Our water-testing and pharmacy customers filter half-litre samples through membrane discs and want a holder that outlives glass ones.
We need a stainless steel vacuum filter holder, with funnel, lid and an outlet that can be shut, to stand on a suction flask.

1. Volume is 2,000 a year. Aim for a factory cost of 130 euros complete, with no more than 40,000 euros of tooling for the whole product.
2. It takes a 500 ml sample in one pour without standing full to the brim.
3. It accepts 47 mm and 50 mm membrane discs with no adapter. A 40 mm prefilter must drop through the funnel onto the membrane.
4. It fits a No. 8 rubber stopper with a 9.5 mm hole. The whole outlet mouth must lie at least 60 mm below the stopper's top, clear of the flask's side arm.
5. It works at 71 kPa below room pressure. No sample may pass round the membrane.
6. One gloved hand releases the funnel, without tools and with no more than 60 N.
7. One finger opens or shuts the outlet with no more than 8 N, and the outlet stays where it is set.
8. Everything the sample touches opens up by hand for rinsing and an ethanol wipe. All reusable parts go through steam at 121 °C. No glue or threads in the sample's path.
9. The lid lets air in and keeps dust out. Its opening must take a cotton-wool plug.
10. It is no taller than 350 mm and no heavier than 1.1 kg, because only the stopper holds it upright.
11. The maker is a stainless laboratory-ware shop working in small batches. One fitter assembles the product, with simple jigs and no dedicated machines.

The designer's answer:

**What the vacuum and the hand ask for**

The funnel is open to the room, so the vacuum loads only the membrane and what lies below it. Over a 40 mm filtering face, 71 kPa gives 0.071 × 1,257 = 89 N. Over the 44.4 mm circle inside the lower seal it gives about 110 N. The bowl carries only liquid and a light lid, so it can be thin. The joint needs a modest closing force that one hand can overcome with less than 60 N.

**One seat for two disc sizes**

A seat made for 47 mm discs refuses the larger ones, and the brief rules out adapters. I bore the seat to 50.4 mm and let the smaller disc lie loose in it. Pushed fully aside, a 47 mm disc is 1.7 mm off centre, so its near edge lies 21.8 mm from the axis. The funnel's bore is 40.6 mm, which passes the 40 mm prefilter. That leaves 1.5 mm of disc under the funnel's land, or 1.3 mm if the funnel also uses its 0.2 mm of play.

The membrane lies on a bought sintered 316L frit, 40 mm by 2 mm, pressed into a turned support. The frit rests on a ledge of 37 mm bore. As a simply supported plate it sees 1.24 × 0.071 × 18.5² / 2² = 7.5 MPa, and about 11 MPa at a full bar.

A 1.5 mm silicone O-ring under the support closes the path round it. Clamping should squeeze the ring about 17%, an estimate to be tested. If vacuum pulls the support down, a boss lands after 0.12 mm and stops the squeeze at 25%.

**Keeping the joint closed with one hand**

A screwed ring would seal well, but it takes two hands and puts a thread beside the sample. A rigid over-centre latch opens with one hand, but it must make up the support's 0.12 mm of settling from its own stretch. A spring clamp follows that movement: 0.12 mm at a 37 mm arm is 0.19°, under 1% of the 24° wound into its springs.

Two torsion springs of 2.6 mm wire give about 34 N·mm a degree each. Wound 24° by fitting, they press with 2 × 34 × 24 / 37 = 44 N. The lower fork bears under the base's flange. Two rocker pads in the upper fork bear on the foot ring's diameter, so the push goes through the funnel's axis. The foot ring stands 0.7 mm clear of the flange, so the force reaches the membrane.

The hand works on an arm of about 78 mm. It needs 21 N to start and about 40 N when the handles meet, 21.7° later. By 8° the forks are 5 mm further apart and the clamp slides off sideways.

The levers are pressed from 2 mm aluminium 5052-H32, at a third of steel's density, because the clamp hangs to one side of a rubber stopper.

**A thin bowl on a solid foot**

Turning the bowl from bar would start with about 7 kg of steel for less than 0.2 kg of bowl. Deep drawing needs matched press tools, which would take a large share of the tooling money at 2,000 a year. Spinning 0.8 mm 316 sheet needs a mandrel, so the cost aim decides for spinning. The bowl opens steadily from its foot to a 101 mm top, which lets it leave the mandrel. It holds about 590 ml to the brim, so 500 ml stands about 12 mm down.

Thin sheet makes a poor sealing face, so the bowl is welded into a turned foot ring. The ring's land is lapped after welding. Its 54.4 mm recess centres on the base's 54 mm collar.

**An outlet that hides little liquid**

A ball valve turns easily, but liquid stays in the space behind its ball. A tapered plug fills its seat, all but its own hole, which keeps about 0.2 ml when shut, and it lifts out for cleaning. The taper is 1:6, 10 mm across at the stem's axis, with a 5 mm passage. A small coil spring behind draws it in with about 15 N. On a half angle of 4.8° that presses the faces together with 15 / sin 4.8° = 180 N. At 5 mm radius and a greased friction of 0.13 the torque is 0.12 N·m, or a little over 4 N on the handle, 28 mm from the plug's axis. The same friction holds the setting, as the handle's weight turns the plug with only about 1 N·mm. Stainless on stainless galls, so the plug is lapped and greased.

**Reaching into the flask**

Base and stem from one bar would turn another 2 kg of 57 mm steel into chips. Instead, 10 mm by 1 mm tube is butt welded to a stub of the same section on the base. There is 106 mm from the tip to the tap body. The tip is cut at 40° so that drops run to one point.

**What each process asks of the shapes**

- The base, foot ring, support, plug and small round pieces are turned. The base's seat and O-ring floor open to one end. Its tap seat is ground and lapped.
- The lid is spun over a split mandrel, because its edge turns in to hold the seal.
- The lid's seal is moulded silicone.
- The levers start as laser-cut blanks and are pressed with one thickness and round corners. Their holes are made after forming.
- The rocker pads are milled from flat bar.
- The hinge pin is cold headed and then grooved.
- The stem is sawn from stock tube, and the springs are wound from wire.

The frit, O-ring, M3 knurled nut, E-clip and membranes are bought.

**Putting it together**

1. Weld stem to base, bowl to foot ring and nipple to lid, then polish. Lap the funnel's land.
2. Press the handle into the plug. Grease the plug and insert it, then add cup, spring and nut from behind. The nut tightens against a shoulder, which sets the spring's length.
3. Press the frit into the support and stretch the O-ring over the boss. Lay support and membrane in the base and set the funnel on.
4. Rivet the pads into the upper lever. Put the springs on their sleeve, wind them in a jig between the levers, push the pin through and clip it.
5. Slide the squeezed clamp on. Snap the seal into the lid and lay the lid on the rim.

**Check against the brief**

1. Cost and tooling: not costed. Pieces, assembly and tools must be priced at 2,000 a year, against 130 and 40,000 euros, before release.
2. 500 ml in one pour: met, about 590 ml to the brim.
3. Discs and prefilter: met. A 47 mm disc is covered by at least 1.3 mm.
4. Stopper and outlet: met. The stem is 10 mm for the 9.5 mm hole. With the tap open, its handle hangs to 96 mm above the tip, so the stopper's top must stay below that, and at least 69 mm above the tip to keep the mouth 60 mm down. The slanted mouth ends 8.4 mm above the tip, which still puts it up to 87 mm below the stopper's top.
5. Vacuum: the frit sees 7.5 MPa, which must be checked against its supplier's strength figure before release. Tightness round the membrane at 44 N is to be tested.
6. One-hand release: met by calculation, about 40 N at mid-grip with the handles fully closed. At 60 N the upper lever is estimated at 132 MPa against a yield of 193 MPa, to be tested.
7. Outlet force: to be tested. Greased, it should need 4 to 6 N. A tap left dry could need about 10 N, which misses the target, so greasing belongs to every cleaning.
8. Cleaning: met for rinsing, missed for wiping in one place. The clamp, funnel, support and plug come away by hand, with no glue or thread in the sample's path, but the frit's pores can only be rinsed and steamed. Before release, either you as the buyer accept that, or a plate with holes wide enough to wipe replaces the frit, once a membrane on it has been tested at 71 kPa. The model still has the frit, not the plate. Repeated steam cycles, above all on the red anodising, are to be tested.
9. Lid: met. A 7 mm vent takes the cotton. The lid rests by its weight and holds no pressure.
10. Size and mass: met, 310 mm and about 930 g.
11. Assembly: to be tested. After welding, one fitter needs a hand press, a riveting tool and the jig that winds the springs. Winding both springs while the pin goes in is the step to prove.

Three weak spots stay open. The plug has no stop, and a handle left pointing up gets in the lower fork's way, so the handle must lie across the stem or point down before unclamping. The base needs a stop that keeps the handle from pointing up, which isn't in the model yet. The plug can sink 2 mm as it wears, which moves its 5 mm hole off the passage and weakens the spring's pull. How far it may sink before it is replaced must be worked out before release. Only spring force holds the clamp on, since nothing latches. If a knock can shift it in a trial, the forks need a catch.

design.py (build123d, millimetres) builds the pieces and their assembly, and ends with product, the parts list, where each made piece names the folder of its shop programs. Its other words: bodies: what moves as one, the first standing still; joins: how the copies of a body hold; joints: a tree, each at 0 in the pose drawn; after: joints that move first; holds_by: the pair that keeps a setting, or hand, or load; loose: taken away before the rest moves; stops: copies that meet at the end of a range; springs: their two ends; order: each copy with the way it comes from, and how far; show: about six seconds of the product at work; stands: false if it is held, hung or bolted down; mounted: what a wall, door or bench holds; prop: only held or worked on; yearly: how many are made in a year; spec: the ratings, loads, sizes and flows of such a product.

FILE: design.py
"""Stainless vacuum filter holder, 47/50 mm, 500 ml, with tap and spring clamp."""
from math import asin, cos, degrees, radians, sin, tan

from build123d import *


# Heights above the stem's tip
TAP_Z, FACE_Z = 128, 180  # the plug's axis, the face of the base's flange
TAP_TURN = 10  # tap and stem's slant, turned about the axis
EDGE, LEAD_IN = 0.3, 0.5

# Base, measured from its flange's face
FLANGE_D, FLANGE_H, FLANGE_EDGE = 57, 12, 0.5
STEP_D, STEP_H, CONE_H = 39, 5, 9
BODY_D, BASE_H, BODY_EDGE = 18, 74, 2
COLLAR_D, COLLAR_H = 54, 4  # centres the funnel
SEAT_D, DISC_Z = 50.4, 2.5  # seat for a 50 mm filter disc; one of 47 covers the frit wherever it lies in it
GAP_W, GAP_H = 14, 3.5  # two gaps in the collar, for forceps at the disc and fingers at the support
DRAIN_D, DRILL_POINT, PASSAGE_D = 41, 118, 5
STUB_H, STUB_BORE_H = 4, 5  # the stem is butt welded to a stub of its own section
SLOT_Y, SLOT_W = 7, 12.6  # a flat seat for the spring cup behind the tap
STEM_D, STEM_WALL, STEM_SLANT = 10, 1, 40  # for a No. 8 stopper with a 9.5 mm hole

# Filter stack
MEMBRANE_D, MEMBRANE_T = 50, 0.15
SUPPORT_D, SUPPORT_T, BOSS_D, LEDGE_D = 50.2, 2.5, 44.4, 37  # a solid rim round the frit, with the O-ring stretched over its boss
FRIT_D, FRIT_T, FRIT_PRESS = 40, 2, 0.1
O_RING_BORE, CORD, SQUEEZE, FULL_SQUEEZE = 44, 1.5, 0.17, 0.25  # 50 Shore A: by the clamp, and when vacuum lands the boss on the seat's floor

# Funnel, measured up from the base's face
RING_D, RING_GAP, RING_TOP, LIP_H, LIP_SLANT = 60, 0.7, 10.7, 3.5, 45
BORE_D, LAND_D = 40.6, 49  # the bore takes a 40 mm prefilter
RECESS_D, RECESS_Z, LIP_D = COLLAR_D + 0.4, COLLAR_H + 0.8, FLANGE_D + 0.4
BOWL_D, BELLY_R, BELLY_Z, NECK_ANGLE, LID_Z = 101, 125, 90, 29, 111
SHEET, SPIN_R, BOWL_FOOT, RIM_D = 0.8, 2, 7, 105.5
LID_D, LID_H, LID_R, HEM_R, HEM_ANGLE, HEM_RUN = 110, 12.5, 2.5, 3, 50, 0.1
SEAL_T, SEAL_HOLE, SEAL_BORE, SEAL_GUIDE = 1.5, BOWL_D, RIM_D + 0.8, 8.5  # the vented lid's dust seal, 40 Shore A: it lies on the rim by the lid's weight and grips nowhere
NIPPLE_D, NIPPLE_H, NIPPLE_EDGE = 12, 18, 0.5
VENT_D, SPIGOT_D, SPIGOT_H, LID_HOLE = 7, 9, 1.5, 9.1

# Tap, measured along the plug from the stem's axis
HEAD_D, HEAD_END, HANDLE_AT, HANDLE_D, HANDLE_REACH = 12, 24.5, 20, 6, 32
PLUG_D, TAPER, DRAW = 10, 1 / 6, 2  # lapped and greased; it can sink in by DRAW as it wears
PEG_D, PEG_PRESS, PEG_H, HANDLE_SEAT, PEG_HOLE_H = 5, 0.06, 6, 5, 7.5  # the peg is knurled
TAIL_D, THREAD_D, THREAD_PITCH, RELIEF_D, RELIEF_W = 6, 3, 0.5, 2.3, 1.1  # M3
CUP_D, CUP_BORE, CUP_HOLE, CUP_FLOOR = 12, 9.4, 6.2, 1  # clears the taper's small end
TAP_WIRE, TAP_COIL_D, TAP_COILS, TAP_FREE, TAP_FITTED = 0.8, 8.4, 3, 10.6, 5.6  # draws the plug in with about 15 N
NUT_D, NUT_H, NUT_NECK_D, NUT_NECK_H = 12, 6.9, 6, 3.9  # knurled nut M3, tight against the tail's shoulder

# Clamp; a lever is measured from the funnel's axis, and inward from its back
LEVER_T, LEVER_R, LEVER_GAP = 2, 4, 0.3
FORK_TIP, FORK_W, CHEEK_W, GRIP_W = -15, 70.4, 48.6, 25
WAIST, WAIST_R = (13, 23), 14  # waist and shoulder: where the plan narrows
HINGE_X, HINGE_H = 37, 14.25
OPEN, EASE, ROCK = 21.7, 8, 5.9  # degrees: the handles meet, enough to slide off, a pad's swivel
EAR_R, CHEEK_END, CORNER_R, NOTCH_R = 6.5, 62.5, 3.5, 2.5
RIM_H, RIM_FROM, RIM_TIP, RIM_FADE, RIM_R, GRIP_END_R = 5, 30, 2.3, 16, 20, 13
UPPER = dict(inset=0, wall=10.5, slope=28, heel=(CHEEK_END, 14), shoulder=(57, 76, 18), knee=71.5, angle=41, radius=25, length=85)
LOWER = dict(inset=LEVER_T + LEVER_GAP, wall=11.5, slope=19, heel=(CHEEK_END - 2, 5), shoulder=(55, 80, 30), knee=65, angle=-58, radius=25, length=94)
# Each cheek sweeps into a rim that is deepest at the handle's root, where the moment is largest
UPPER["root"], UPPER["rim"] = [], (4, 6, 10)  # corners (x, depth, radius) behind the heel; the rim's start: along, depth, radius
LOWER["root"], LOWER["rim"] = [(CHEEK_END + 1, 5.5, 6)], (8, 5.5, 20)  # low round the knee, where pressing stretches it
UPPER["throat"], LOWER["throat"] = (-2, RING_D + 0.4), (-0.3, STEP_D + 1)  # centre and width of the forks' openings
DOME_D, RIVET_HEAD_D, DOME_H, RIVET_DROP = 6.5, 6, 2, 2
PIN_D, PIN_HOLE, PIN_TAIL, SLEEVE_D, SLEEVE_BORE = 4, 4.2, 1.5, 7.6, 4.2
CLIP_D, CLIP_OUTSIDE, CLIP_MOUTH, CLIP_T, CLIP_SLOT = 3.2, 7, 2.7, 0.6, 0.7  # DIN 6799
RIVET_D, RIVET_HOLE, RIVET_TAIL_D, RIVET_SINK_D, RIVET_SINK_H = 3.5, 3.7, 2.4, 3.5, 0.6
PAD_L, PAD_BAR, PAD_T, PAD_LIP, PAD_BEVEL, PAD_HOLE, PAD_PLAY = 12, (6, 8), 2.5, 1.2, 1.6, 2.5, 0.2
WIRE_D, COIL_D, COIL_PITCH, COILS, LEG = 2.6, 10.8, 2.7, 6, 14
FOOT_ANGLE, TOE = 38, 2.5  # each leg ends in a bend of the coil's radius, which slides on the lever
PRELOAD = 24  # degrees that fitting winds each spring tighter: 44 N on the flanges; 890 MPa in the wire when the handles meet

# Worked out
BACK_Z = FACE_Z - FLANGE_H - LEVER_T  # the lower lever's back
HINGE_Z = BACK_Z + HINGE_H
RIVET_Z = FACE_Z + RING_TOP - RIVET_DROP
RIVET_H = HINGE_Z + HINGE_H - RIVET_Z  # in from the upper lever's back
LAND_Z = DISC_Z + MEMBRANE_T
FLOOR_Z = DISC_Z - SUPPORT_T - CORD * (1 - SQUEEZE)
SUPPORT_H = SUPPORT_T + CORD * (1 - FULL_SQUEEZE)
BOWL_TOP = LID_Z - SEAL_T
SPRING_SEAT = SLOT_Y + DRAW + CUP_FLOOR
NUT_SEAT = SPRING_SEAT + TAP_FITTED - NUT_NECK_H
TAIL_END = NUT_SEAT + NUT_H
LIP_Z, LIP_RUN = RING_GAP - LIP_H, LIP_H / 2 * tan(radians(LIP_SLANT))
STEM_TOP, STEM_BORE = FACE_Z - BASE_H - STUB_H, STEM_D - 2 * STEM_WALL
STEM_CUT = STEM_D / 2 * tan(radians(STEM_SLANT))
SLEEVE_L = CHEEK_W - 4 * LEVER_T - 4 * LEVER_GAP
PIN_GRIP = CHEEK_W + 0.5
RIVET_SHOULDER = LEVER_T + PAD_PLAY
PAD_REACH, PAD_DROP = PAD_BAR[0] - PAD_T, PAD_BAR[1] - PAD_LIP
LEG_ANGLE = degrees(asin((HINGE_H - LEVER_T - (COIL_D + WIRE_D) / 2) / LEG))
WOUND = 360 * COILS + 180 - 2 * LEG_ANGLE
COIL_L, SPRING_AT = COIL_PITCH * WOUND / 360, COIL_PITCH * (COILS + 1) / 2
FAR = 150  # past every edge of a lever
ON_END = (Align.CENTER, Align.CENTER, Align.MIN)


def outline(*corners):
    """A closed outline through corners (x, y), or (x, y, radius) where they are rounded."""
    points, spans, edges = [Vector(c[:2]) for c in corners], [], []
    for corner, before, here, after in zip(corners, points[-1:] + points, points, points[1:] + points):
        back, on = (before - here).normalized(), (after - here).normalized()
        run = corner[2] / tan(radians(back.get_angle(on) / 2)) if corner[2:] else 0
        spans.append((here + back * run, here + on * run))
        if run:
            edges.append(Edge.make_tangent_arc(spans[-1][0], -back, spans[-1][1]))
    return Face(Wire(edges + [Edge.make_line(a[1], b[0]) for a, b in zip(spans, spans[1:] + spans)]))


def turned(*corners):
    """A body of revolution about z, through corners (radius, z)."""
    half = outline(*corners)
    with BuildPart() as body:
        with BuildSketch(Plane.XZ):
            add(half)
        revolve(axis=Axis.Z)
    return body.part


def plug_radius(along):
    return (PLUG_D + TAPER * along) / 2


def neck_radius(z, inside=False):
    """The bowl's cone, z above the base's face."""
    a = radians(NECK_ANGLE)
    return BOWL_D / 2 - BELLY_R + (BELLY_R - SHEET * inside) / cos(a) - (BELLY_Z - z) * tan(a)


def point_depth(d, to):
    """How far a drill's cone runs while it narrows from d."""
    return (d - to) / 2 / tan(radians(DRILL_POINT / 2))


def base_outside():
    r, step = FLANGE_D / 2, -FLANGE_H - STEP_H
    return [(STEM_D / 2, -BASE_H - STUB_H), (STEM_D / 2, -BASE_H), (BODY_D / 2 - BODY_EDGE, -BASE_H), (BODY_D / 2, BODY_EDGE - BASE_H), (BODY_D / 2, step - CONE_H),
            (STEP_D / 2, step), (STEP_D / 2, -FLANGE_H), (r - FLANGE_EDGE, -FLANGE_H), (r, FLANGE_EDGE - FLANGE_H), (r, -FLANGE_EDGE), (r - FLANGE_EDGE, 0)]


def base_collar():
    return [(COLLAR_D / 2, 0), (COLLAR_D / 2, COLLAR_H - LEAD_IN), (COLLAR_D / 2 - LEAD_IN, COLLAR_H)]


def base_inside():
    return [(SEAT_D / 2 + LEAD_IN, COLLAR_H), (SEAT_D / 2, COLLAR_H - LEAD_IN), (SEAT_D / 2, FLOOR_Z), (DRAIN_D / 2, FLOOR_Z), (PASSAGE_D / 2, FLOOR_Z - point_depth(DRAIN_D, PASSAGE_D))]


def make_base():
    end = -BASE_H - STUB_H
    outlet = [(PASSAGE_D / 2, end + STUB_BORE_H + point_depth(STEM_BORE, PASSAGE_D)), (STEM_BORE / 2, end + STUB_BORE_H), (STEM_BORE / 2, end)]
    body = turned(*base_outside(), *base_collar(), *base_inside(), *outlet)
    with BuildPart() as base:
        add(body)
        with BuildSketch(Plane.XZ), Locations((0, COLLAR_H)):
            SlotOverall(GAP_W, 2 * GAP_H)
        extrude(amount=COLLAR_D, both=True, mode=Mode.SUBTRACT)
        with Locations(Plane.XZ.shift_origin((0, 0, TAP_Z - FACE_Z))):
            Cone(plug_radius(-BODY_D), plug_radius(BODY_D), 2 * BODY_D, mode=Mode.SUBTRACT)
        with Locations((0, SLOT_Y + BODY_D / 2, TAP_Z - FACE_Z)):
            Box(BODY_D, BODY_D, SLOT_W, mode=Mode.SUBTRACT)
    return base.part


def make_stem():
    with BuildPart() as stem:
        with BuildSketch():
            Circle(STEM_D / 2)
            Circle(STEM_BORE / 2, mode=Mode.SUBTRACT)
        extrude(amount=STEM_TOP)
        split(bisect_by=Plane((0, 0, STEM_CUT), z_dir=(0, sin(radians(STEM_SLANT)), cos(radians(STEM_SLANT)))))
    return stem.part


def make_ring(outside, bore, height):
    with BuildPart() as ring:
        with BuildSketch():
            Circle(outside / 2)
            Circle(bore / 2, mode=Mode.SUBTRACT)
        extrude(amount=height)
    return ring.part


def make_o_ring():
    with BuildPart() as ring:
        Torus((O_RING_BORE + CORD) / 2, CORD / 2)
    return ring.part


def support_outside():
    """From the boss's end to the land under the disc, which is z = 0."""
    r = SUPPORT_D / 2
    return [(BOSS_D / 2 - EDGE, -SUPPORT_H), (BOSS_D / 2, EDGE - SUPPORT_H), (BOSS_D / 2, -SUPPORT_T), (r - EDGE, -SUPPORT_T), (r, EDGE - SUPPORT_T), (r, -EDGE), (r - EDGE, 0)]


def support_inside():
    return [(FRIT_D / 2, 0), (FRIT_D / 2, -FRIT_T), (LEDGE_D / 2, -FRIT_T), (LEDGE_D / 2, -SUPPORT_H)]


def make_support():
    return turned(*support_outside(), *support_inside())


def make_disc(d, thickness):
    with BuildPart() as disc:
        Cylinder(d / 2, thickness, align=ON_END)
    return disc.part


def ring_inside():
    """Socket for the bowl, then the bowl's cone carried on to the bore."""
    throat = BOWL_FOOT - (neck_radius(BOWL_FOOT, True) - BORE_D / 2) / tan(radians(NECK_ANGLE))
    return [(neck_radius(RING_TOP), RING_TOP), (neck_radius(BOWL_FOOT), BOWL_FOOT), (neck_radius(BOWL_FOOT, True), BOWL_FOOT), (BORE_D / 2, throat)]


def ring_underside():
    """From the lip, over the recess that centres on the base's collar, to the land that pinches the disc."""
    return [(LIP_D / 2 + EDGE, LIP_Z), (LIP_D / 2, LIP_Z + EDGE), (LIP_D / 2, RING_GAP), (RECESS_D / 2 + LEAD_IN, RING_GAP), (RECESS_D / 2, RING_GAP + LEAD_IN),
            (RECESS_D / 2, LAND_Z), (BORE_D / 2, LAND_Z)]


def make_foot_ring():
    r = RING_D / 2
    body = turned(*ring_inside(), *reversed(ring_underside()), (r - EDGE, LIP_Z), (r, LIP_Z + EDGE), (r, RING_TOP - EDGE), (r - EDGE, RING_TOP))
    with BuildPart() as ring:
        add(body)
        with BuildSketch():  # room for the collar
            Circle(RECESS_D / 2)
            Circle(LAND_D / 2, mode=Mode.SUBTRACT)
        extrude(amount=RECESS_Z, mode=Mode.SUBTRACT)
        with BuildSketch(Plane.XZ):  # the half of the lip that faces the clamp is open
            Polygon((-LIP_RUN, LIP_Z), (RING_D, LIP_Z), (RING_D, RING_GAP), (LIP_RUN, RING_GAP), align=None)
        extrude(amount=RING_D, both=True, mode=Mode.SUBTRACT)
    return ring.part


def bowl_corners(inside):
    """One face of the bowl: foot, belly, rim."""
    t, belly = SHEET * inside, BELLY_Z - BELLY_R * tan(radians(NECK_ANGLE / 2))
    return [(neck_radius(BOWL_FOOT, inside), BOWL_FOOT), (BOWL_D / 2 - t, belly + t * tan(radians(NECK_ANGLE / 2)), BELLY_R - t),
            (BOWL_D / 2 - t, BOWL_TOP - SHEET + t, SPIN_R + t), (RIM_D / 2, BOWL_TOP - SHEET + t)]


def make_bowl():
    return turned(*bowl_corners(False), *reversed(bowl_corners(True)))


def lid_corners(inside):
    """One face of the lid, from the hole to the turned-in edge; z = 0 is its ceiling."""
    t, a = SHEET * inside, radians(HEM_ANGLE)
    r, bend = LID_D / 2 - t, (HEM_R - t) * tan(a / 2)
    knee = SHEET - LID_H + HEM_R * sin(a) + HEM_RUN * cos(a) - bend
    return [(LID_HOLE / 2, SHEET - t), (r, SHEET - t, LID_R - t), (r, knee, HEM_R - t), (r - (bend + HEM_RUN) * sin(a), knee - (bend + HEM_RUN) * cos(a))]


def make_lid():
    return turned(*lid_corners(False), *reversed(lid_corners(True)))


def make_lid_seal():
    """It lines the skirt, where the turned-in edge holds it, guides the lid onto the bowl and lies on its rim."""
    return turned(*lid_corners(True)[1:], (SEAL_BORE / 2, -SEAL_GUIDE), (SEAL_BORE / 2, -SEAL_T), (SEAL_HOLE / 2, -SEAL_T), (SEAL_HOLE / 2, 0))


def nipple_outside():
    r = NIPPLE_D / 2
    return [(SPIGOT_D / 2, -SPIGOT_H), (SPIGOT_D / 2, 0), (r, 0), (r, NIPPLE_H - NIPPLE_EDGE), (r - NIPPLE_EDGE, NIPPLE_H)]


def make_nipple():
    return turned((VENT_D / 2, -SPIGOT_H), *nipple_outside(), (VENT_D / 2, NIPPLE_H))


def plug_outside():
    r, tail, thread = HEAD_D / 2, TAIL_D / 2, THREAD_D / 2
    return [(thread - EDGE, -TAIL_END), (thread, EDGE - TAIL_END), (thread, -NUT_SEAT), (tail, -NUT_SEAT), (tail, -SLOT_Y), (plug_radius(-SLOT_Y), -SLOT_Y),
            (r, (HEAD_D - PLUG_D) / TAPER), (r, HEAD_END - LEAD_IN), (r - LEAD_IN, HEAD_END)]


def make_plug():
    body = turned((0, -TAIL_END), *plug_outside(), (0, HEAD_END))
    with BuildPart() as plug:
        add(body)
        with BuildSketch(Plane.XY.offset(-NUT_SEAT)):  # the thread's relief
            Circle(THREAD_D)
            Circle(RELIEF_D / 2, mode=Mode.SUBTRACT)
        extrude(amount=-RELIEF_W, mode=Mode.SUBTRACT)
        Cylinder(PASSAGE_D / 2, HEAD_D, rotation=(0, 90, 0), mode=Mode.SUBTRACT)
        with Locations(Plane((-HANDLE_SEAT, 0, HANDLE_AT), z_dir=(1, 0, 0))):
            Cylinder(PEG_D / 2, PEG_HOLE_H, align=ON_END, mode=Mode.SUBTRACT)
            Cylinder(HANDLE_D / 2 + 0.1, HEAD_D, rotation=(180, 0, 0), align=ON_END, mode=Mode.SUBTRACT)
    return plug.part


def handle_outside():
    r, peg, end = HANDLE_D / 2, (PEG_D + PEG_PRESS) / 2, HANDLE_REACH - HANDLE_SEAT
    return [(peg - EDGE, -PEG_H), (peg, 0.8 - PEG_H), (peg, 0), (r, 0), (r, end - EDGE), (r - EDGE, end)]


def make_handle():
    return turned((0, -PEG_H), *handle_outside(), (0, HANDLE_REACH - HANDLE_SEAT))


def make_tap_spring():
    return make_ring(TAP_COIL_D, TAP_COIL_D - 2 * TAP_WIRE, TAP_FITTED)


def cup_inside():
    """From the rim, which is z = 0 and bears on the tap body."""
    return [(CUP_BORE / 2, 0), (CUP_BORE / 2, -DRAW), (CUP_HOLE / 2, -DRAW), (CUP_HOLE / 2, -DRAW - CUP_FLOOR)]


def make_cup():
    return turned(*cup_inside(), (CUP_D / 2, -DRAW - CUP_FLOOR), (CUP_D / 2, 0))


def make_nut():
    with BuildPart() as nut:
        Cylinder(NUT_NECK_D / 2, NUT_NECK_H, align=ON_END)
        with Locations((0, 0, NUT_NECK_H)):
            Cylinder(NUT_D / 2, NUT_H - NUT_NECK_H, align=ON_END)
        Hole(THREAD_D / 2)
    return nut.part


def make_clip():
    with BuildPart() as clip:
        with BuildSketch():
            Circle(CLIP_OUTSIDE / 2)
            Circle(CLIP_D / 2, mode=Mode.SUBTRACT)
            Rectangle(CLIP_OUTSIDE, CLIP_MOUTH, align=(Align.MIN, Align.CENTER), mode=Mode.SUBTRACT)
        extrude(amount=CLIP_T)
    return clip.part


def on_grip(lever, along, depth):
    """A place (x, z) on a lever's handle: along it from the knee, and in from its back."""
    a = radians(lever["angle"])
    return lever["knee"] + along * cos(a) - depth * sin(a), along * sin(a) + depth * cos(a)


def lever_form(lever, depth, top=80):
    """All that lies within a lever's back (depth 0) or its inner face (depth LEVER_T), carried on past its edges."""
    fork, cheek, (far, low) = FORK_W / 2 - lever["inset"], CHEEK_W / 2 - lever["inset"], on_grip(lever, lever["length"] + 12, depth)
    wide, narrow, sweep_r = lever["shoulder"]
    side = [(FORK_TIP - 10, fork), (WAIST[0], fork, WAIST_R), (WAIST[1], cheek, WAIST_R), (wide, cheek, sweep_r), (narrow, GRIP_W / 2, sweep_r), (far + 10, GRIP_W / 2)]
    plan = outline(*side, *[(x, -y, *r) for x, y, *r in reversed(side)])
    knee = lever["knee"] - depth * tan(radians(lever["angle"] / 2))
    back = outline((FORK_TIP - 5, depth), (knee, depth, lever["radius"] - depth * (1 if lever["angle"] > 0 else -1)), (far, low), (far, top), (FORK_TIP - 5, top))
    with BuildPart() as form:
        with BuildSketch():
            add(plan)
            if depth:
                offset(amount=-depth)
        extrude(amount=FAR, both=True)
        with BuildSketch(Plane.XZ):
            add(back)
        extrude(amount=FORK_W, both=True, mode=Mode.INTERSECT)
        floor = form.faces().filter_by(lambda f: f.normal_at().Z < -0.1)
        fillet(floor.edges().filter_by(lambda e: abs(e.center().Y) > 1), LEVER_R - depth)
    return form.part


def make_lever(lever):
    """A pressed channel: fork, cheeks with their ears, and a handle with a low rim and a round end."""
    length, a, (throat_x, throat_d) = lever["length"], radians(lever["angle"]), lever["throat"]
    ear, peak = HINGE_X - EAR_R, HINGE_H + EAR_R * tan(radians(45 + lever["slope"] / 2))
    (heel, heel_r), (*rim, rim_r) = lever["heel"], lever["rim"]
    walls = outline((FORK_TIP, -FAR), (FORK_TIP, lever["wall"], CORNER_R), (ear, lever["wall"], NOTCH_R), (ear, peak, EAR_R),
                    (heel, peak - (heel - ear) * tan(radians(lever["slope"])), heel_r), *lever["root"], (*on_grip(lever, *rim), rim_r), (*on_grip(lever, RIM_FROM, RIM_H), RIM_R),
                    (*on_grip(lever, length - RIM_FADE, RIM_H), RIM_R), on_grip(lever, length, RIM_TIP), on_grip(lever, length, -RIM_H), (FAR, -FAR))
    outer, inner = lever_form(lever, 0), lever_form(lever, LEVER_T)
    round_z = on_grip(lever, length - GRIP_END_R, LEVER_T / 2)[1]
    with BuildPart() as part:
        add(outer)
        add(inner, mode=Mode.SUBTRACT)
        with BuildSketch(Plane.XZ):
            add(walls)
        extrude(amount=FORK_W, both=True, mode=Mode.INTERSECT)
        with BuildSketch(), Locations((throat_x - throat_d, 0)):
            SlotCenterToCenter(2 * throat_d, throat_d)
        extrude(amount=HINGE_H, both=True, mode=Mode.SUBTRACT)
        with BuildSketch(Plane.YZ.shift_origin((0, 0, round_z))):  # the round end, trimmed from behind
            Rectangle(2 * GRIP_W, GRIP_W, align=(Align.CENTER, Align.MIN if a > 0 else Align.MAX))
            Ellipse(GRIP_END_R, GRIP_END_R * abs(sin(a)), mode=Mode.SUBTRACT)
        extrude(amount=FAR, mode=Mode.SUBTRACT)
        with Locations((HINGE_X, 0, HINGE_H)):
            Cylinder(PIN_HOLE / 2, FORK_W, rotation=(90, 0, 0), mode=Mode.SUBTRACT)
    return part.part


def make_upper_lever():
    channel = make_lever(UPPER)
    with BuildPart() as lever:
        add(channel)
        with Locations((0, 0, RIVET_H)):
            Cylinder(RIVET_HOLE / 2, 2 * FORK_W, rotation=(90, 0, 0), mode=Mode.SUBTRACT)
    return lever.part


def make_lower_lever():
    return make_lever(LOWER)


def pad_corners():
    """Section (y, z) from the corner that takes the foot ring's edge."""
    return [(0, 0), (0, -PAD_DROP), (PAD_T, -PAD_DROP), (PAD_T, PAD_LIP - PAD_BEVEL), (PAD_T - PAD_BEVEL, PAD_LIP), (-PAD_REACH, PAD_LIP), (-PAD_REACH, 0)]


def sink_corners(r):
    """The drilled recess that takes a rivet's upset end, from its mouth down to the radius r."""
    return [(RIVET_SINK_D / 2, 0), (RIVET_SINK_D / 2, RIVET_SINK_H), (r, RIVET_SINK_H + point_depth(RIVET_SINK_D, 2 * r))]


def make_pad():
    hole = turned((0, 0), *sink_corners(PAD_HOLE / 2), (PAD_HOLE / 2, PAD_T), (0, PAD_T))
    with BuildPart() as pad:
        with BuildSketch(Plane.YZ):
            Polygon(*pad_corners(), align=None)
        extrude(amount=PAD_L / 2, both=True)
        with Locations(Plane((0, 0, -RIVET_DROP), z_dir=(0, 1, 0))):
            add(hole, mode=Mode.SUBTRACT)
    return pad.part


def make_dome(d):
    """A round head that stands on z = 0."""
    with BuildPart() as dome:
        with BuildSketch(Plane.XZ):
            with BuildLine():
                Polyline((0, DOME_H), (0, 0), (d / 2, 0), (d / 2, EDGE))
                TangentArc((0, DOME_H), (d / 2, EDGE), tangent=(1, 0))
            make_face()
        revolve(axis=Axis.Z)
    return dome.part


def make_rivet(tail=None):
    """As set into the pad's recess, or with a plain tail of that length."""
    r, end = RIVET_TAIL_D / 2, -RIVET_SHOULDER - (tail or PAD_T)
    upset = [(r, end)] if tail else [(x, end + z) for x, z in sink_corners(r)]
    shank, head = turned((0, end), *upset, (r, -RIVET_SHOULDER), (RIVET_D / 2, -RIVET_SHOULDER), (RIVET_D / 2, 0), (0, 0)), make_dome(RIVET_HEAD_D)
    with BuildPart() as rivet:
        add([shank, head])
    return rivet.part


def make_pin():
    r, groove = PIN_D / 2, -PIN_GRIP - CLIP_SLOT
    end = groove - PIN_TAIL
    shank = turned((0, end), (r - EDGE, end), (r, end + EDGE), (r, groove), (CLIP_D / 2, groove), (CLIP_D / 2, -PIN_GRIP), (r, -PIN_GRIP), (r, 0), (0, 0))
    head = make_dome(DOME_D)
    with BuildPart() as pin:
        add([shank, head])
    return pin.part


def make_sleeve():
    return make_ring(SLEEVE_D, SLEEVE_BORE, SLEEVE_L)


def make_spring():
    with BuildPart() as spring:
        with BuildLine() as path:
            coil = Helix(COIL_PITCH, COIL_L, COIL_D / 2)
            for end, out in ((0, -1), (1, 1)):  # the legs stand square to the coil's axis
                way = Vector(0, 0, out).cross(coil @ end).normalized()
                leg = Line(coil @ end + way * WIRE_D, coil @ end + way * LEG)
                Spline(coil @ end, leg @ 0, tangents=((coil % end) * out, way))
                foot = JernArc(leg @ 1, way, COIL_D / 2, out * FOOT_ANGLE)
                Line(foot @ 1, foot @ 1 + (foot % 1) * TOE)
        wire = Wire(path.edges())
        with BuildSketch(Plane(wire @ 0, z_dir=wire % 0)):
            Circle(WIRE_D / 2)
        sweep(path=wire)
    return spring.part


if __name__ == "__main__":
    face, tap = Pos(0, 0, FACE_Z), Rot(0, 0, TAP_TURN) * Pos(0, 0, TAP_Z) * Rot(90, 0, 0)
    hinge = Pos(HINGE_X, 0, HINGE_Z) * Rot(90, 0, 0)
    sides = [Rot(0, 0, 180), Rot(0, 0, 0)]
    pad, rivet, spring = make_pad(), make_rivet(), make_spring()
    assembly = Compound(children=[
        face * Rot(0, 0, TAP_TURN) * make_base(),  # Base-1
        Rot(0, 0, TAP_TURN) * make_stem(),  # Stem-1
        tap * make_plug(),  # Plug-1
        tap * Pos(-HANDLE_SEAT, 0, HANDLE_AT) * Rot(0, -90, 0) * make_handle(),  # Tap handle-1
        tap * Pos(0, 0, -SLOT_Y) * make_cup(),  # Spring cup-1
        tap * Pos(0, 0, -SPRING_SEAT - TAP_FITTED) * make_tap_spring(),  # Tap spring-1
        tap * Pos(0, 0, -NUT_SEAT) * Rot(180, 0, 0) * make_nut(),  # Knurled nut-1
        face * Pos(0, 0, (FLOOR_Z + DISC_Z - SUPPORT_T) / 2) * make_o_ring(),  # O-ring-1
        face * Pos(0, 0, DISC_Z) * make_support(),  # Support-1
        face * Pos(0, 0, DISC_Z - FRIT_T) * make_disc(FRIT_D + FRIT_PRESS, FRIT_T),  # Frit-1
        face * Pos(0, 0, DISC_Z) * make_disc(MEMBRANE_D, MEMBRANE_T),  # Membrane-1
        face * make_foot_ring(),  # Foot ring-1
        face * make_bowl(),  # Bowl-1
        face * Pos(0, 0, LID_Z) * make_lid(),  # Lid-1
        face * Pos(0, 0, LID_Z) * make_lid_seal(),  # Lid seal-1
        face * Pos(0, 0, LID_Z + SHEET) * make_nipple(),  # Vent nipple-1
        Pos(0, 0, BACK_Z) * make_lower_lever(),  # Lower lever-1
        Pos(0, 0, HINGE_Z + HINGE_H) * Rot(180, 0, 0) * make_upper_lever(),  # Upper lever-1
        *[side * face * Pos(0, FORK_W / 2 - RIVET_SHOULDER - PAD_T, RING_TOP) * pad for side in sides],  # Rocker pad
        *[side * Pos(0, FORK_W / 2, RIVET_Z) * Rot(-90, 0, 0) * rivet for side in sides],  # Rivet
        hinge * Pos(0, 0, CHEEK_W / 2) * make_pin(),  # Hinge pin-1
        hinge * Pos(0, 0, CHEEK_W / 2 - PIN_GRIP - (CLIP_SLOT + CLIP_T) / 2) * make_clip(),  # E-clip-1
        hinge * Pos(0, 0, -SLEEVE_L / 2) * make_sleeve(),  # Sleeve-1
        *[hinge * Pos(0, 0, at - COIL_L / 2) * Rot(0, 0, 90 + LEG_ANGLE) * spring for at in (SPRING_AT, -SPRING_AT)],  # Spring
    ])

STEEL, ALLOY, RED = "stainless steel 316", "aluminium 5052-H32", "#c0222a anodised aluminium"
VACUUM = 0.71  # bar below the room
TAP_AXIS = [sin(radians(TAP_TURN)), -cos(radians(TAP_TURN)), 0]


def made(folder, material=STEEL, finish="polished stainless steel", **more):
    return {"folder": folder, "material": material, "finish": finish, **more}


def on_tap(across, along):
    """A point beside the plug's axis, with the tap shut."""
    return [along * TAP_AXIS[0] - across * TAP_AXIS[1], along * TAP_AXIS[1] + across * TAP_AXIS[0], TAP_Z]


def in_gap(r, z):
    """A point in line with the collar's front gap, z above the base's face."""
    return [r * TAP_AXIS[0], r * TAP_AXIS[1], FACE_Z + z]


def on_handle(lever):
    """Where the hand bears on a lever."""
    x, z = on_grip(lever, 55, 0)
    return [x, 0, HINGE_Z + (HINGE_H - z) * (1 if lever is UPPER else -1)]


def spring_foot(y, up):
    """Where a spring's leg bears on a lever."""
    return [HINGE_X + LEG * cos(radians(LEG_ANGLE)), y + up * COIL_L / 2, HINGE_Z + up * (HINGE_H - LEVER_T - WIRE_D / 2)]


def put(copy, way, travel):
    return {"put": [copy] if isinstance(copy, str) else copy, "from": way, "travel": travel}


UP, DOWN, FRONT, BACK, BEHIND_TAP = [0, 0, 1], [0, 0, -1], [0, -1, 0], [0, 1, 0], [-v for v in TAP_AXIS]
product = {
    "name": "Vacuum filter holder, 47/50 mm, 500 ml",
    "yearly": 2000,
    "pieces": {
        "Base": made("base"), "Stem": made("stem"), "Foot ring": made("foot_ring"), "Bowl": made("bowl"), "Lid": made("lid"), "Vent nipple": made("nipple"),
        "Lid seal": made("lid_seal", "silicone", "white silicone"),
        "Plug": made("plug", threads=[{"male": True, "d": THREAD_D, "pitch": THREAD_PITCH, "from": [0, 0, -TAIL_END], "to": [0, 0, -NUT_SEAT - RELIEF_W]}]),
        "Tap handle": made("tap_handle"), "Tap spring": made("tap_spring", "stainless spring steel 301", "stainless steel"),
        "Spring cup": made("spring_cup", finish="stainless steel"), "Knurled nut": {"bought": f"DIN466 M{THREAD_D}", "finish": "stainless steel", "material": STEEL},
        "O-ring": {"bought": f"ORING {O_RING_BORE}x{CORD}", "finish": "white silicone", "material": "silicone"}, "Support": made("support", finish="stainless steel"),
        "Frit": {"bought": f"porous sintered 316L filter frit {FRIT_D} x {FRIT_T}, 20 um", "finish": "stainless steel", "material": STEEL, "grams": 13},
        "Membrane": {"bought": "membrane filter disc 50 mm, 0.45 um", "finish": "white plastic", "material": "PVDF", "grams": 0.1, "prop": True},
        "Lower lever": made("lower_lever", ALLOY, RED), "Upper lever": made("upper_lever", ALLOY, RED), "Rocker pad": made("pad", "aluminium 6063-T6", RED),
        "Rivet": made("rivet", "stainless steel 304", set=True), "Hinge pin": made("hinge_pin", "stainless steel 304"), "Sleeve": made("sleeve", "stainless steel 303", "stainless steel"),
        "E-clip": {"bought": "DIN6799 3.2", "finish": "stainless steel", "material": "stainless spring steel 301"},
        "Spring": made("spring", "stainless spring steel 301", "stainless steel")},
    "bodies": {
        "base": ["Base-1", "Stem-1", "Spring cup-1"],
        "plug": ["Plug-1", "Tap handle-1", "Tap spring-1", "Knurled nut-1"],
        "support": ["Support-1", "Frit-1", "O-ring-1"], "membrane": ["Membrane-1"], "funnel": ["Foot ring-1", "Bowl-1"], "lid": ["Lid-1", "Vent nipple-1", "Lid seal-1"],
        "upper lever": ["Upper lever-1", "Hinge pin-1", "E-clip-1", "Sleeve-1", "Spring-1", "Spring-2"], "lower lever": ["Lower lever-1"],
        "front pad": ["Rocker pad-1", "Rivet-1"], "back pad": ["Rocker pad-2", "Rivet-2"]},
    "joins": [["Stem-1", "Base-1", "weld"], ["Bowl-1", "Foot ring-1", "weld"], ["Vent nipple-1", "Lid-1", "weld"],  # laser welded, the stem through its wall, the bowl inside and out; then polished
              ["Tap handle-1", "Plug-1", "press"], ["Frit-1", "Support-1", "press"], ["Lid seal-1", "Lid-1", "snap"], ["Rivet-1", "Rocker pad-1", "stake"], ["Rivet-2", "Rocker pad-2", "stake"]],
    "joints": [
        {"name": "tap", "type": "hinge", "on": "base", "moves": "plug", "at": [0, 0, TAP_Z], "axis": TAP_AXIS, "holds_by": ["Plug-1", "Base-1"]},  # no stop: open with the handle along the stem
        # The clamp is free in the hand once squeezed, and until then its springs hold it on: a loose slide
        {"name": "clamp", "type": "slide", "on": "base", "moves": "upper lever", "at": [0, 0, RIVET_Z], "axis": [1, 0, 0], "range": [0, 60], "loose": True, "after": {"squeeze": EASE}},
        # Off the holder the forks close 9 degrees further, until the pads meet the lower fork; the range is that on the holder
        {"name": "squeeze", "type": "hinge", "on": "upper lever", "moves": "lower lever", "at": [HINGE_X, 0, HINGE_Z], "axis": FRONT, "range": [0, OPEN]},
        *[{"name": name, "type": "hinge", "on": "upper lever", "moves": name, "at": [0, side * FORK_W / 2, RIVET_Z], "axis": BACK, "range": [-ROCK, ROCK], "after": {"squeeze": EASE, "clamp": 60}}
          for name, side in (("front pad", -1), ("back pad", 1))],
        {"name": "funnel", "type": "slide", "on": "base", "moves": "funnel", "at": [0, 0, FACE_Z], "axis": UP, "range": [0, 50], "loose": True, "after": {"squeeze": EASE, "clamp": 60}},
        {"name": "lid", "type": "slide", "on": "funnel", "moves": "lid", "at": [0, 0, FACE_Z + LID_Z], "axis": UP, "range": [0, 30], "loose": True},
        {"name": "membrane", "type": "slide", "on": "base", "moves": "membrane", "at": [0, 0, FACE_Z], "axis": UP, "range": [0, 25], "loose": True, "after": {"squeeze": EASE, "clamp": 60, "funnel": 50}},
        {"name": "support", "type": "slide", "on": "base", "moves": "support", "at": [0, 0, FACE_Z], "axis": UP, "range": [0, 12], "loose": True, "after": {"squeeze": EASE, "clamp": 60, "funnel": 50, "membrane": 25}}],
    "stops": [{"joint": "squeeze", "at": 0, "between": ["Lower lever-1", "Base-1"]}, {"joint": "squeeze", "at": OPEN, "between": ["Upper lever-1", "Lower lever-1"]},
              *[{"joint": name, "at": at, "between": [f"Rocker pad-{n}", "Upper lever-1"]} for n, name in ((1, "front pad"), (2, "back pad")) for at in (-ROCK, ROCK)]],
    "springs": [{"copy": "Tap spring-1", "from": ["base", on_tap(0, -SPRING_SEAT)], "to": ["plug", on_tap(0, -SPRING_SEAT - TAP_FITTED)]},
                *[{"copy": f"Spring-{n}", "from": ["lower lever", spring_foot(y, -1)], "to": ["upper lever", spring_foot(y, 1)]} for n, y in ((1, -SPRING_AT), (2, SPRING_AT))]],
    "order": [
        {"put": ["Base-1"]}, put("Stem-1", DOWN, 20),
        {"group": "plug", "steps": [{"put": ["Plug-1"]}, put("Tap handle-1", [TAP_AXIS[1], -TAP_AXIS[0], 0], 15)]},
        put("@plug", TAP_AXIS, 40), put("Spring cup-1", BEHIND_TAP, 20), put("Tap spring-1", BEHIND_TAP, 20), put("Knurled nut-1", BEHIND_TAP, 15),
        {"group": "support", "steps": [{"put": ["Support-1"]}, put("Frit-1", UP, 10), put("O-ring-1", DOWN, 10)]}, put("@support", UP, 15), put("Membrane-1", UP, 15),
        {"group": "funnel", "steps": [{"put": ["Foot ring-1"]}, put("Bowl-1", UP, 20)]}, put("@funnel", UP, 20),
        {"group": "upper", "steps": [{"put": ["Upper lever-1"]}, put("Rocker pad-1", BACK, 15), put("Rocker pad-2", FRONT, 15), put("Rivet-1", FRONT, 15), put("Rivet-2", BACK, 15)]},
        {"group": "springs", "steps": [{"put": ["Sleeve-1"]}, put("Spring-1", FRONT, 30), put("Spring-2", BACK, 30)]},
        {"group": "clamp", "steps": [{"put": ["Lower lever-1"]}, put("@springs", UP, 30), put("@upper", UP, 40), put("Hinge pin-1", FRONT, 60), put("E-clip-1", [-1, 0, 0], 10)]},
        put("@clamp", [1, 0, 0], 75),
        {"group": "lid", "steps": [{"put": ["Lid-1"]}, put("Vent nipple-1", UP, 10), put("Lid seal-1", DOWN, 20)]}, put("@lid", UP, 25)],
    "show": [{"move": {"squeeze": 2 * EASE}, "seconds": 0.5}, {"move": {"clamp": 60}, "seconds": 0.6}, {"move": {"funnel": 50}, "seconds": 0.6},
             {"move": {"membrane": 25}, "seconds": 0.5}, {"move": {"membrane": 0}, "seconds": 0.5}, {"move": {"funnel": 0}, "seconds": 0.6},
             {"move": {"clamp": 0}, "seconds": 0.6}, {"move": {"squeeze": 0}, "seconds": 0.4}, {"move": {"lid": 30}, "seconds": 0.5},
             {"move": {"lid": 0}, "seconds": 0.5}, {"move": {"tap": 90}, "seconds": 0.8}, {"move": {"tap": 0}, "seconds": 0.6}],
    "stands": False, "mounted": ["Stem-1"],  # in the stopper of a suction flask
    "spec": {
        "size": [None, LID_D, 310], "grams": 930, "range_c": [4, 121], "bar": VACUUM,
        "mates": [],
        "wetted": ["Bowl-1", "Foot ring-1", "Membrane-1", "Frit-1", "Support-1", "O-ring-1", "Base-1", "Plug-1", "Stem-1", "Lid-1", "Lid seal-1"], "meets": ["water", "ethanol", "autoclave"],
        "flows": [{"of": "water", "bar": VACUUM, "in": [0, 0, FACE_Z + z], "out": [0, 0, 15], "open": {"tap": 90}, "shut": {"tap": 0}, "bore": PASSAGE_D} for z in (30, -8)],
        "loads": [{"on": "Frit-1", "newtons": 125, "way": DOWN}, {"joint": "squeeze", "newtons": 60}, {"joint": "tap", "newton_metres": 0.3}],
        "acts": [
            {"act": "push stem into stopper", "mate": "No. 8 stopper, 9.5 mm hole", "grip": "Base-1", "at": [BODY_D / 2, 0, TAP_Z + 15], "by": ["rubber stopper"], "curve": [[0, 0], [10, 15], [30, 35]], "source": "worked"},
            {"act": "spring clamp", "joint": "squeeze", "from": 0, "to": OPEN, "grip": "Lower lever-1", "at": on_handle(LOWER), "hold": "Upper lever-1", "by": ["Spring-1", "Spring-2"],
             "curve": [[0, 20], [OPEN, 38]], "source": "worked"},
            {"act": "slide clamp off", "joint": "clamp", "from": 0, "to": 60, "grip": "Upper lever-1", "at": on_handle(UPPER), "hold": "Base-1",
             "by": [["Rocker pad-1", "Foot ring-1"], ["Rocker pad-2", "Foot ring-1"]], "curve": [[0, 0.4], [15, 0.3], [60, 0.1]], "source": "worked"},
            {"act": "lift", "joint": "funnel", "from": 0, "to": 50, "grip": "Foot ring-1", "at": [0, -RING_D / 2, FACE_Z + RING_TOP / 2], "hold": "Base-1", "by": ["weight"], "curve": [[0, 3.8], [50, 3.8]], "source": "worked"},
            {"act": "thin pick", "joint": "membrane", "from": 0, "to": 25, "grip": "Membrane-1", "at": in_gap(MEMBRANE_D / 2 - 1, LAND_Z), "hold": "Base-1", "by": ["wet adhesion"],
             "curve": [[0, 0.1], [3, 0.01], [25, 0.01]], "source": "worked"},
            {"act": "lift support", "joint": "support", "from": 0, "to": 12, "grip": "Support-1", "at": in_gap(SUPPORT_D / 2, DISC_Z - EDGE), "hold": "Base-1", "by": ["weight"],
             "curve": [[0, 0.3], [12, 0.3]], "source": "worked"},
            {"act": "lift lid", "joint": "lid", "from": 0, "to": 30, "grip": "Vent nipple-1", "at": [0, -NIPPLE_D / 2, FACE_Z + LID_Z + NIPPLE_H / 2], "hold": "Bowl-1", "by": ["weight", ["Lid seal-1", "Bowl-1"]],
             "curve": [[0, 1], [30, 1]], "source": "worked"},
            {"act": "open tap", "joint": "tap", "from": 0, "to": 90, "grip": "Tap handle-1", "at": on_tap(4 - HANDLE_REACH, HANDLE_AT), "hold": "Base-1", "by": [["Plug-1", "Base-1"], "Tap spring-1", "grease"],
             "curve": [[0, 6], [5, 4.5], [90, 4.5]], "source": "worked"}]},
}
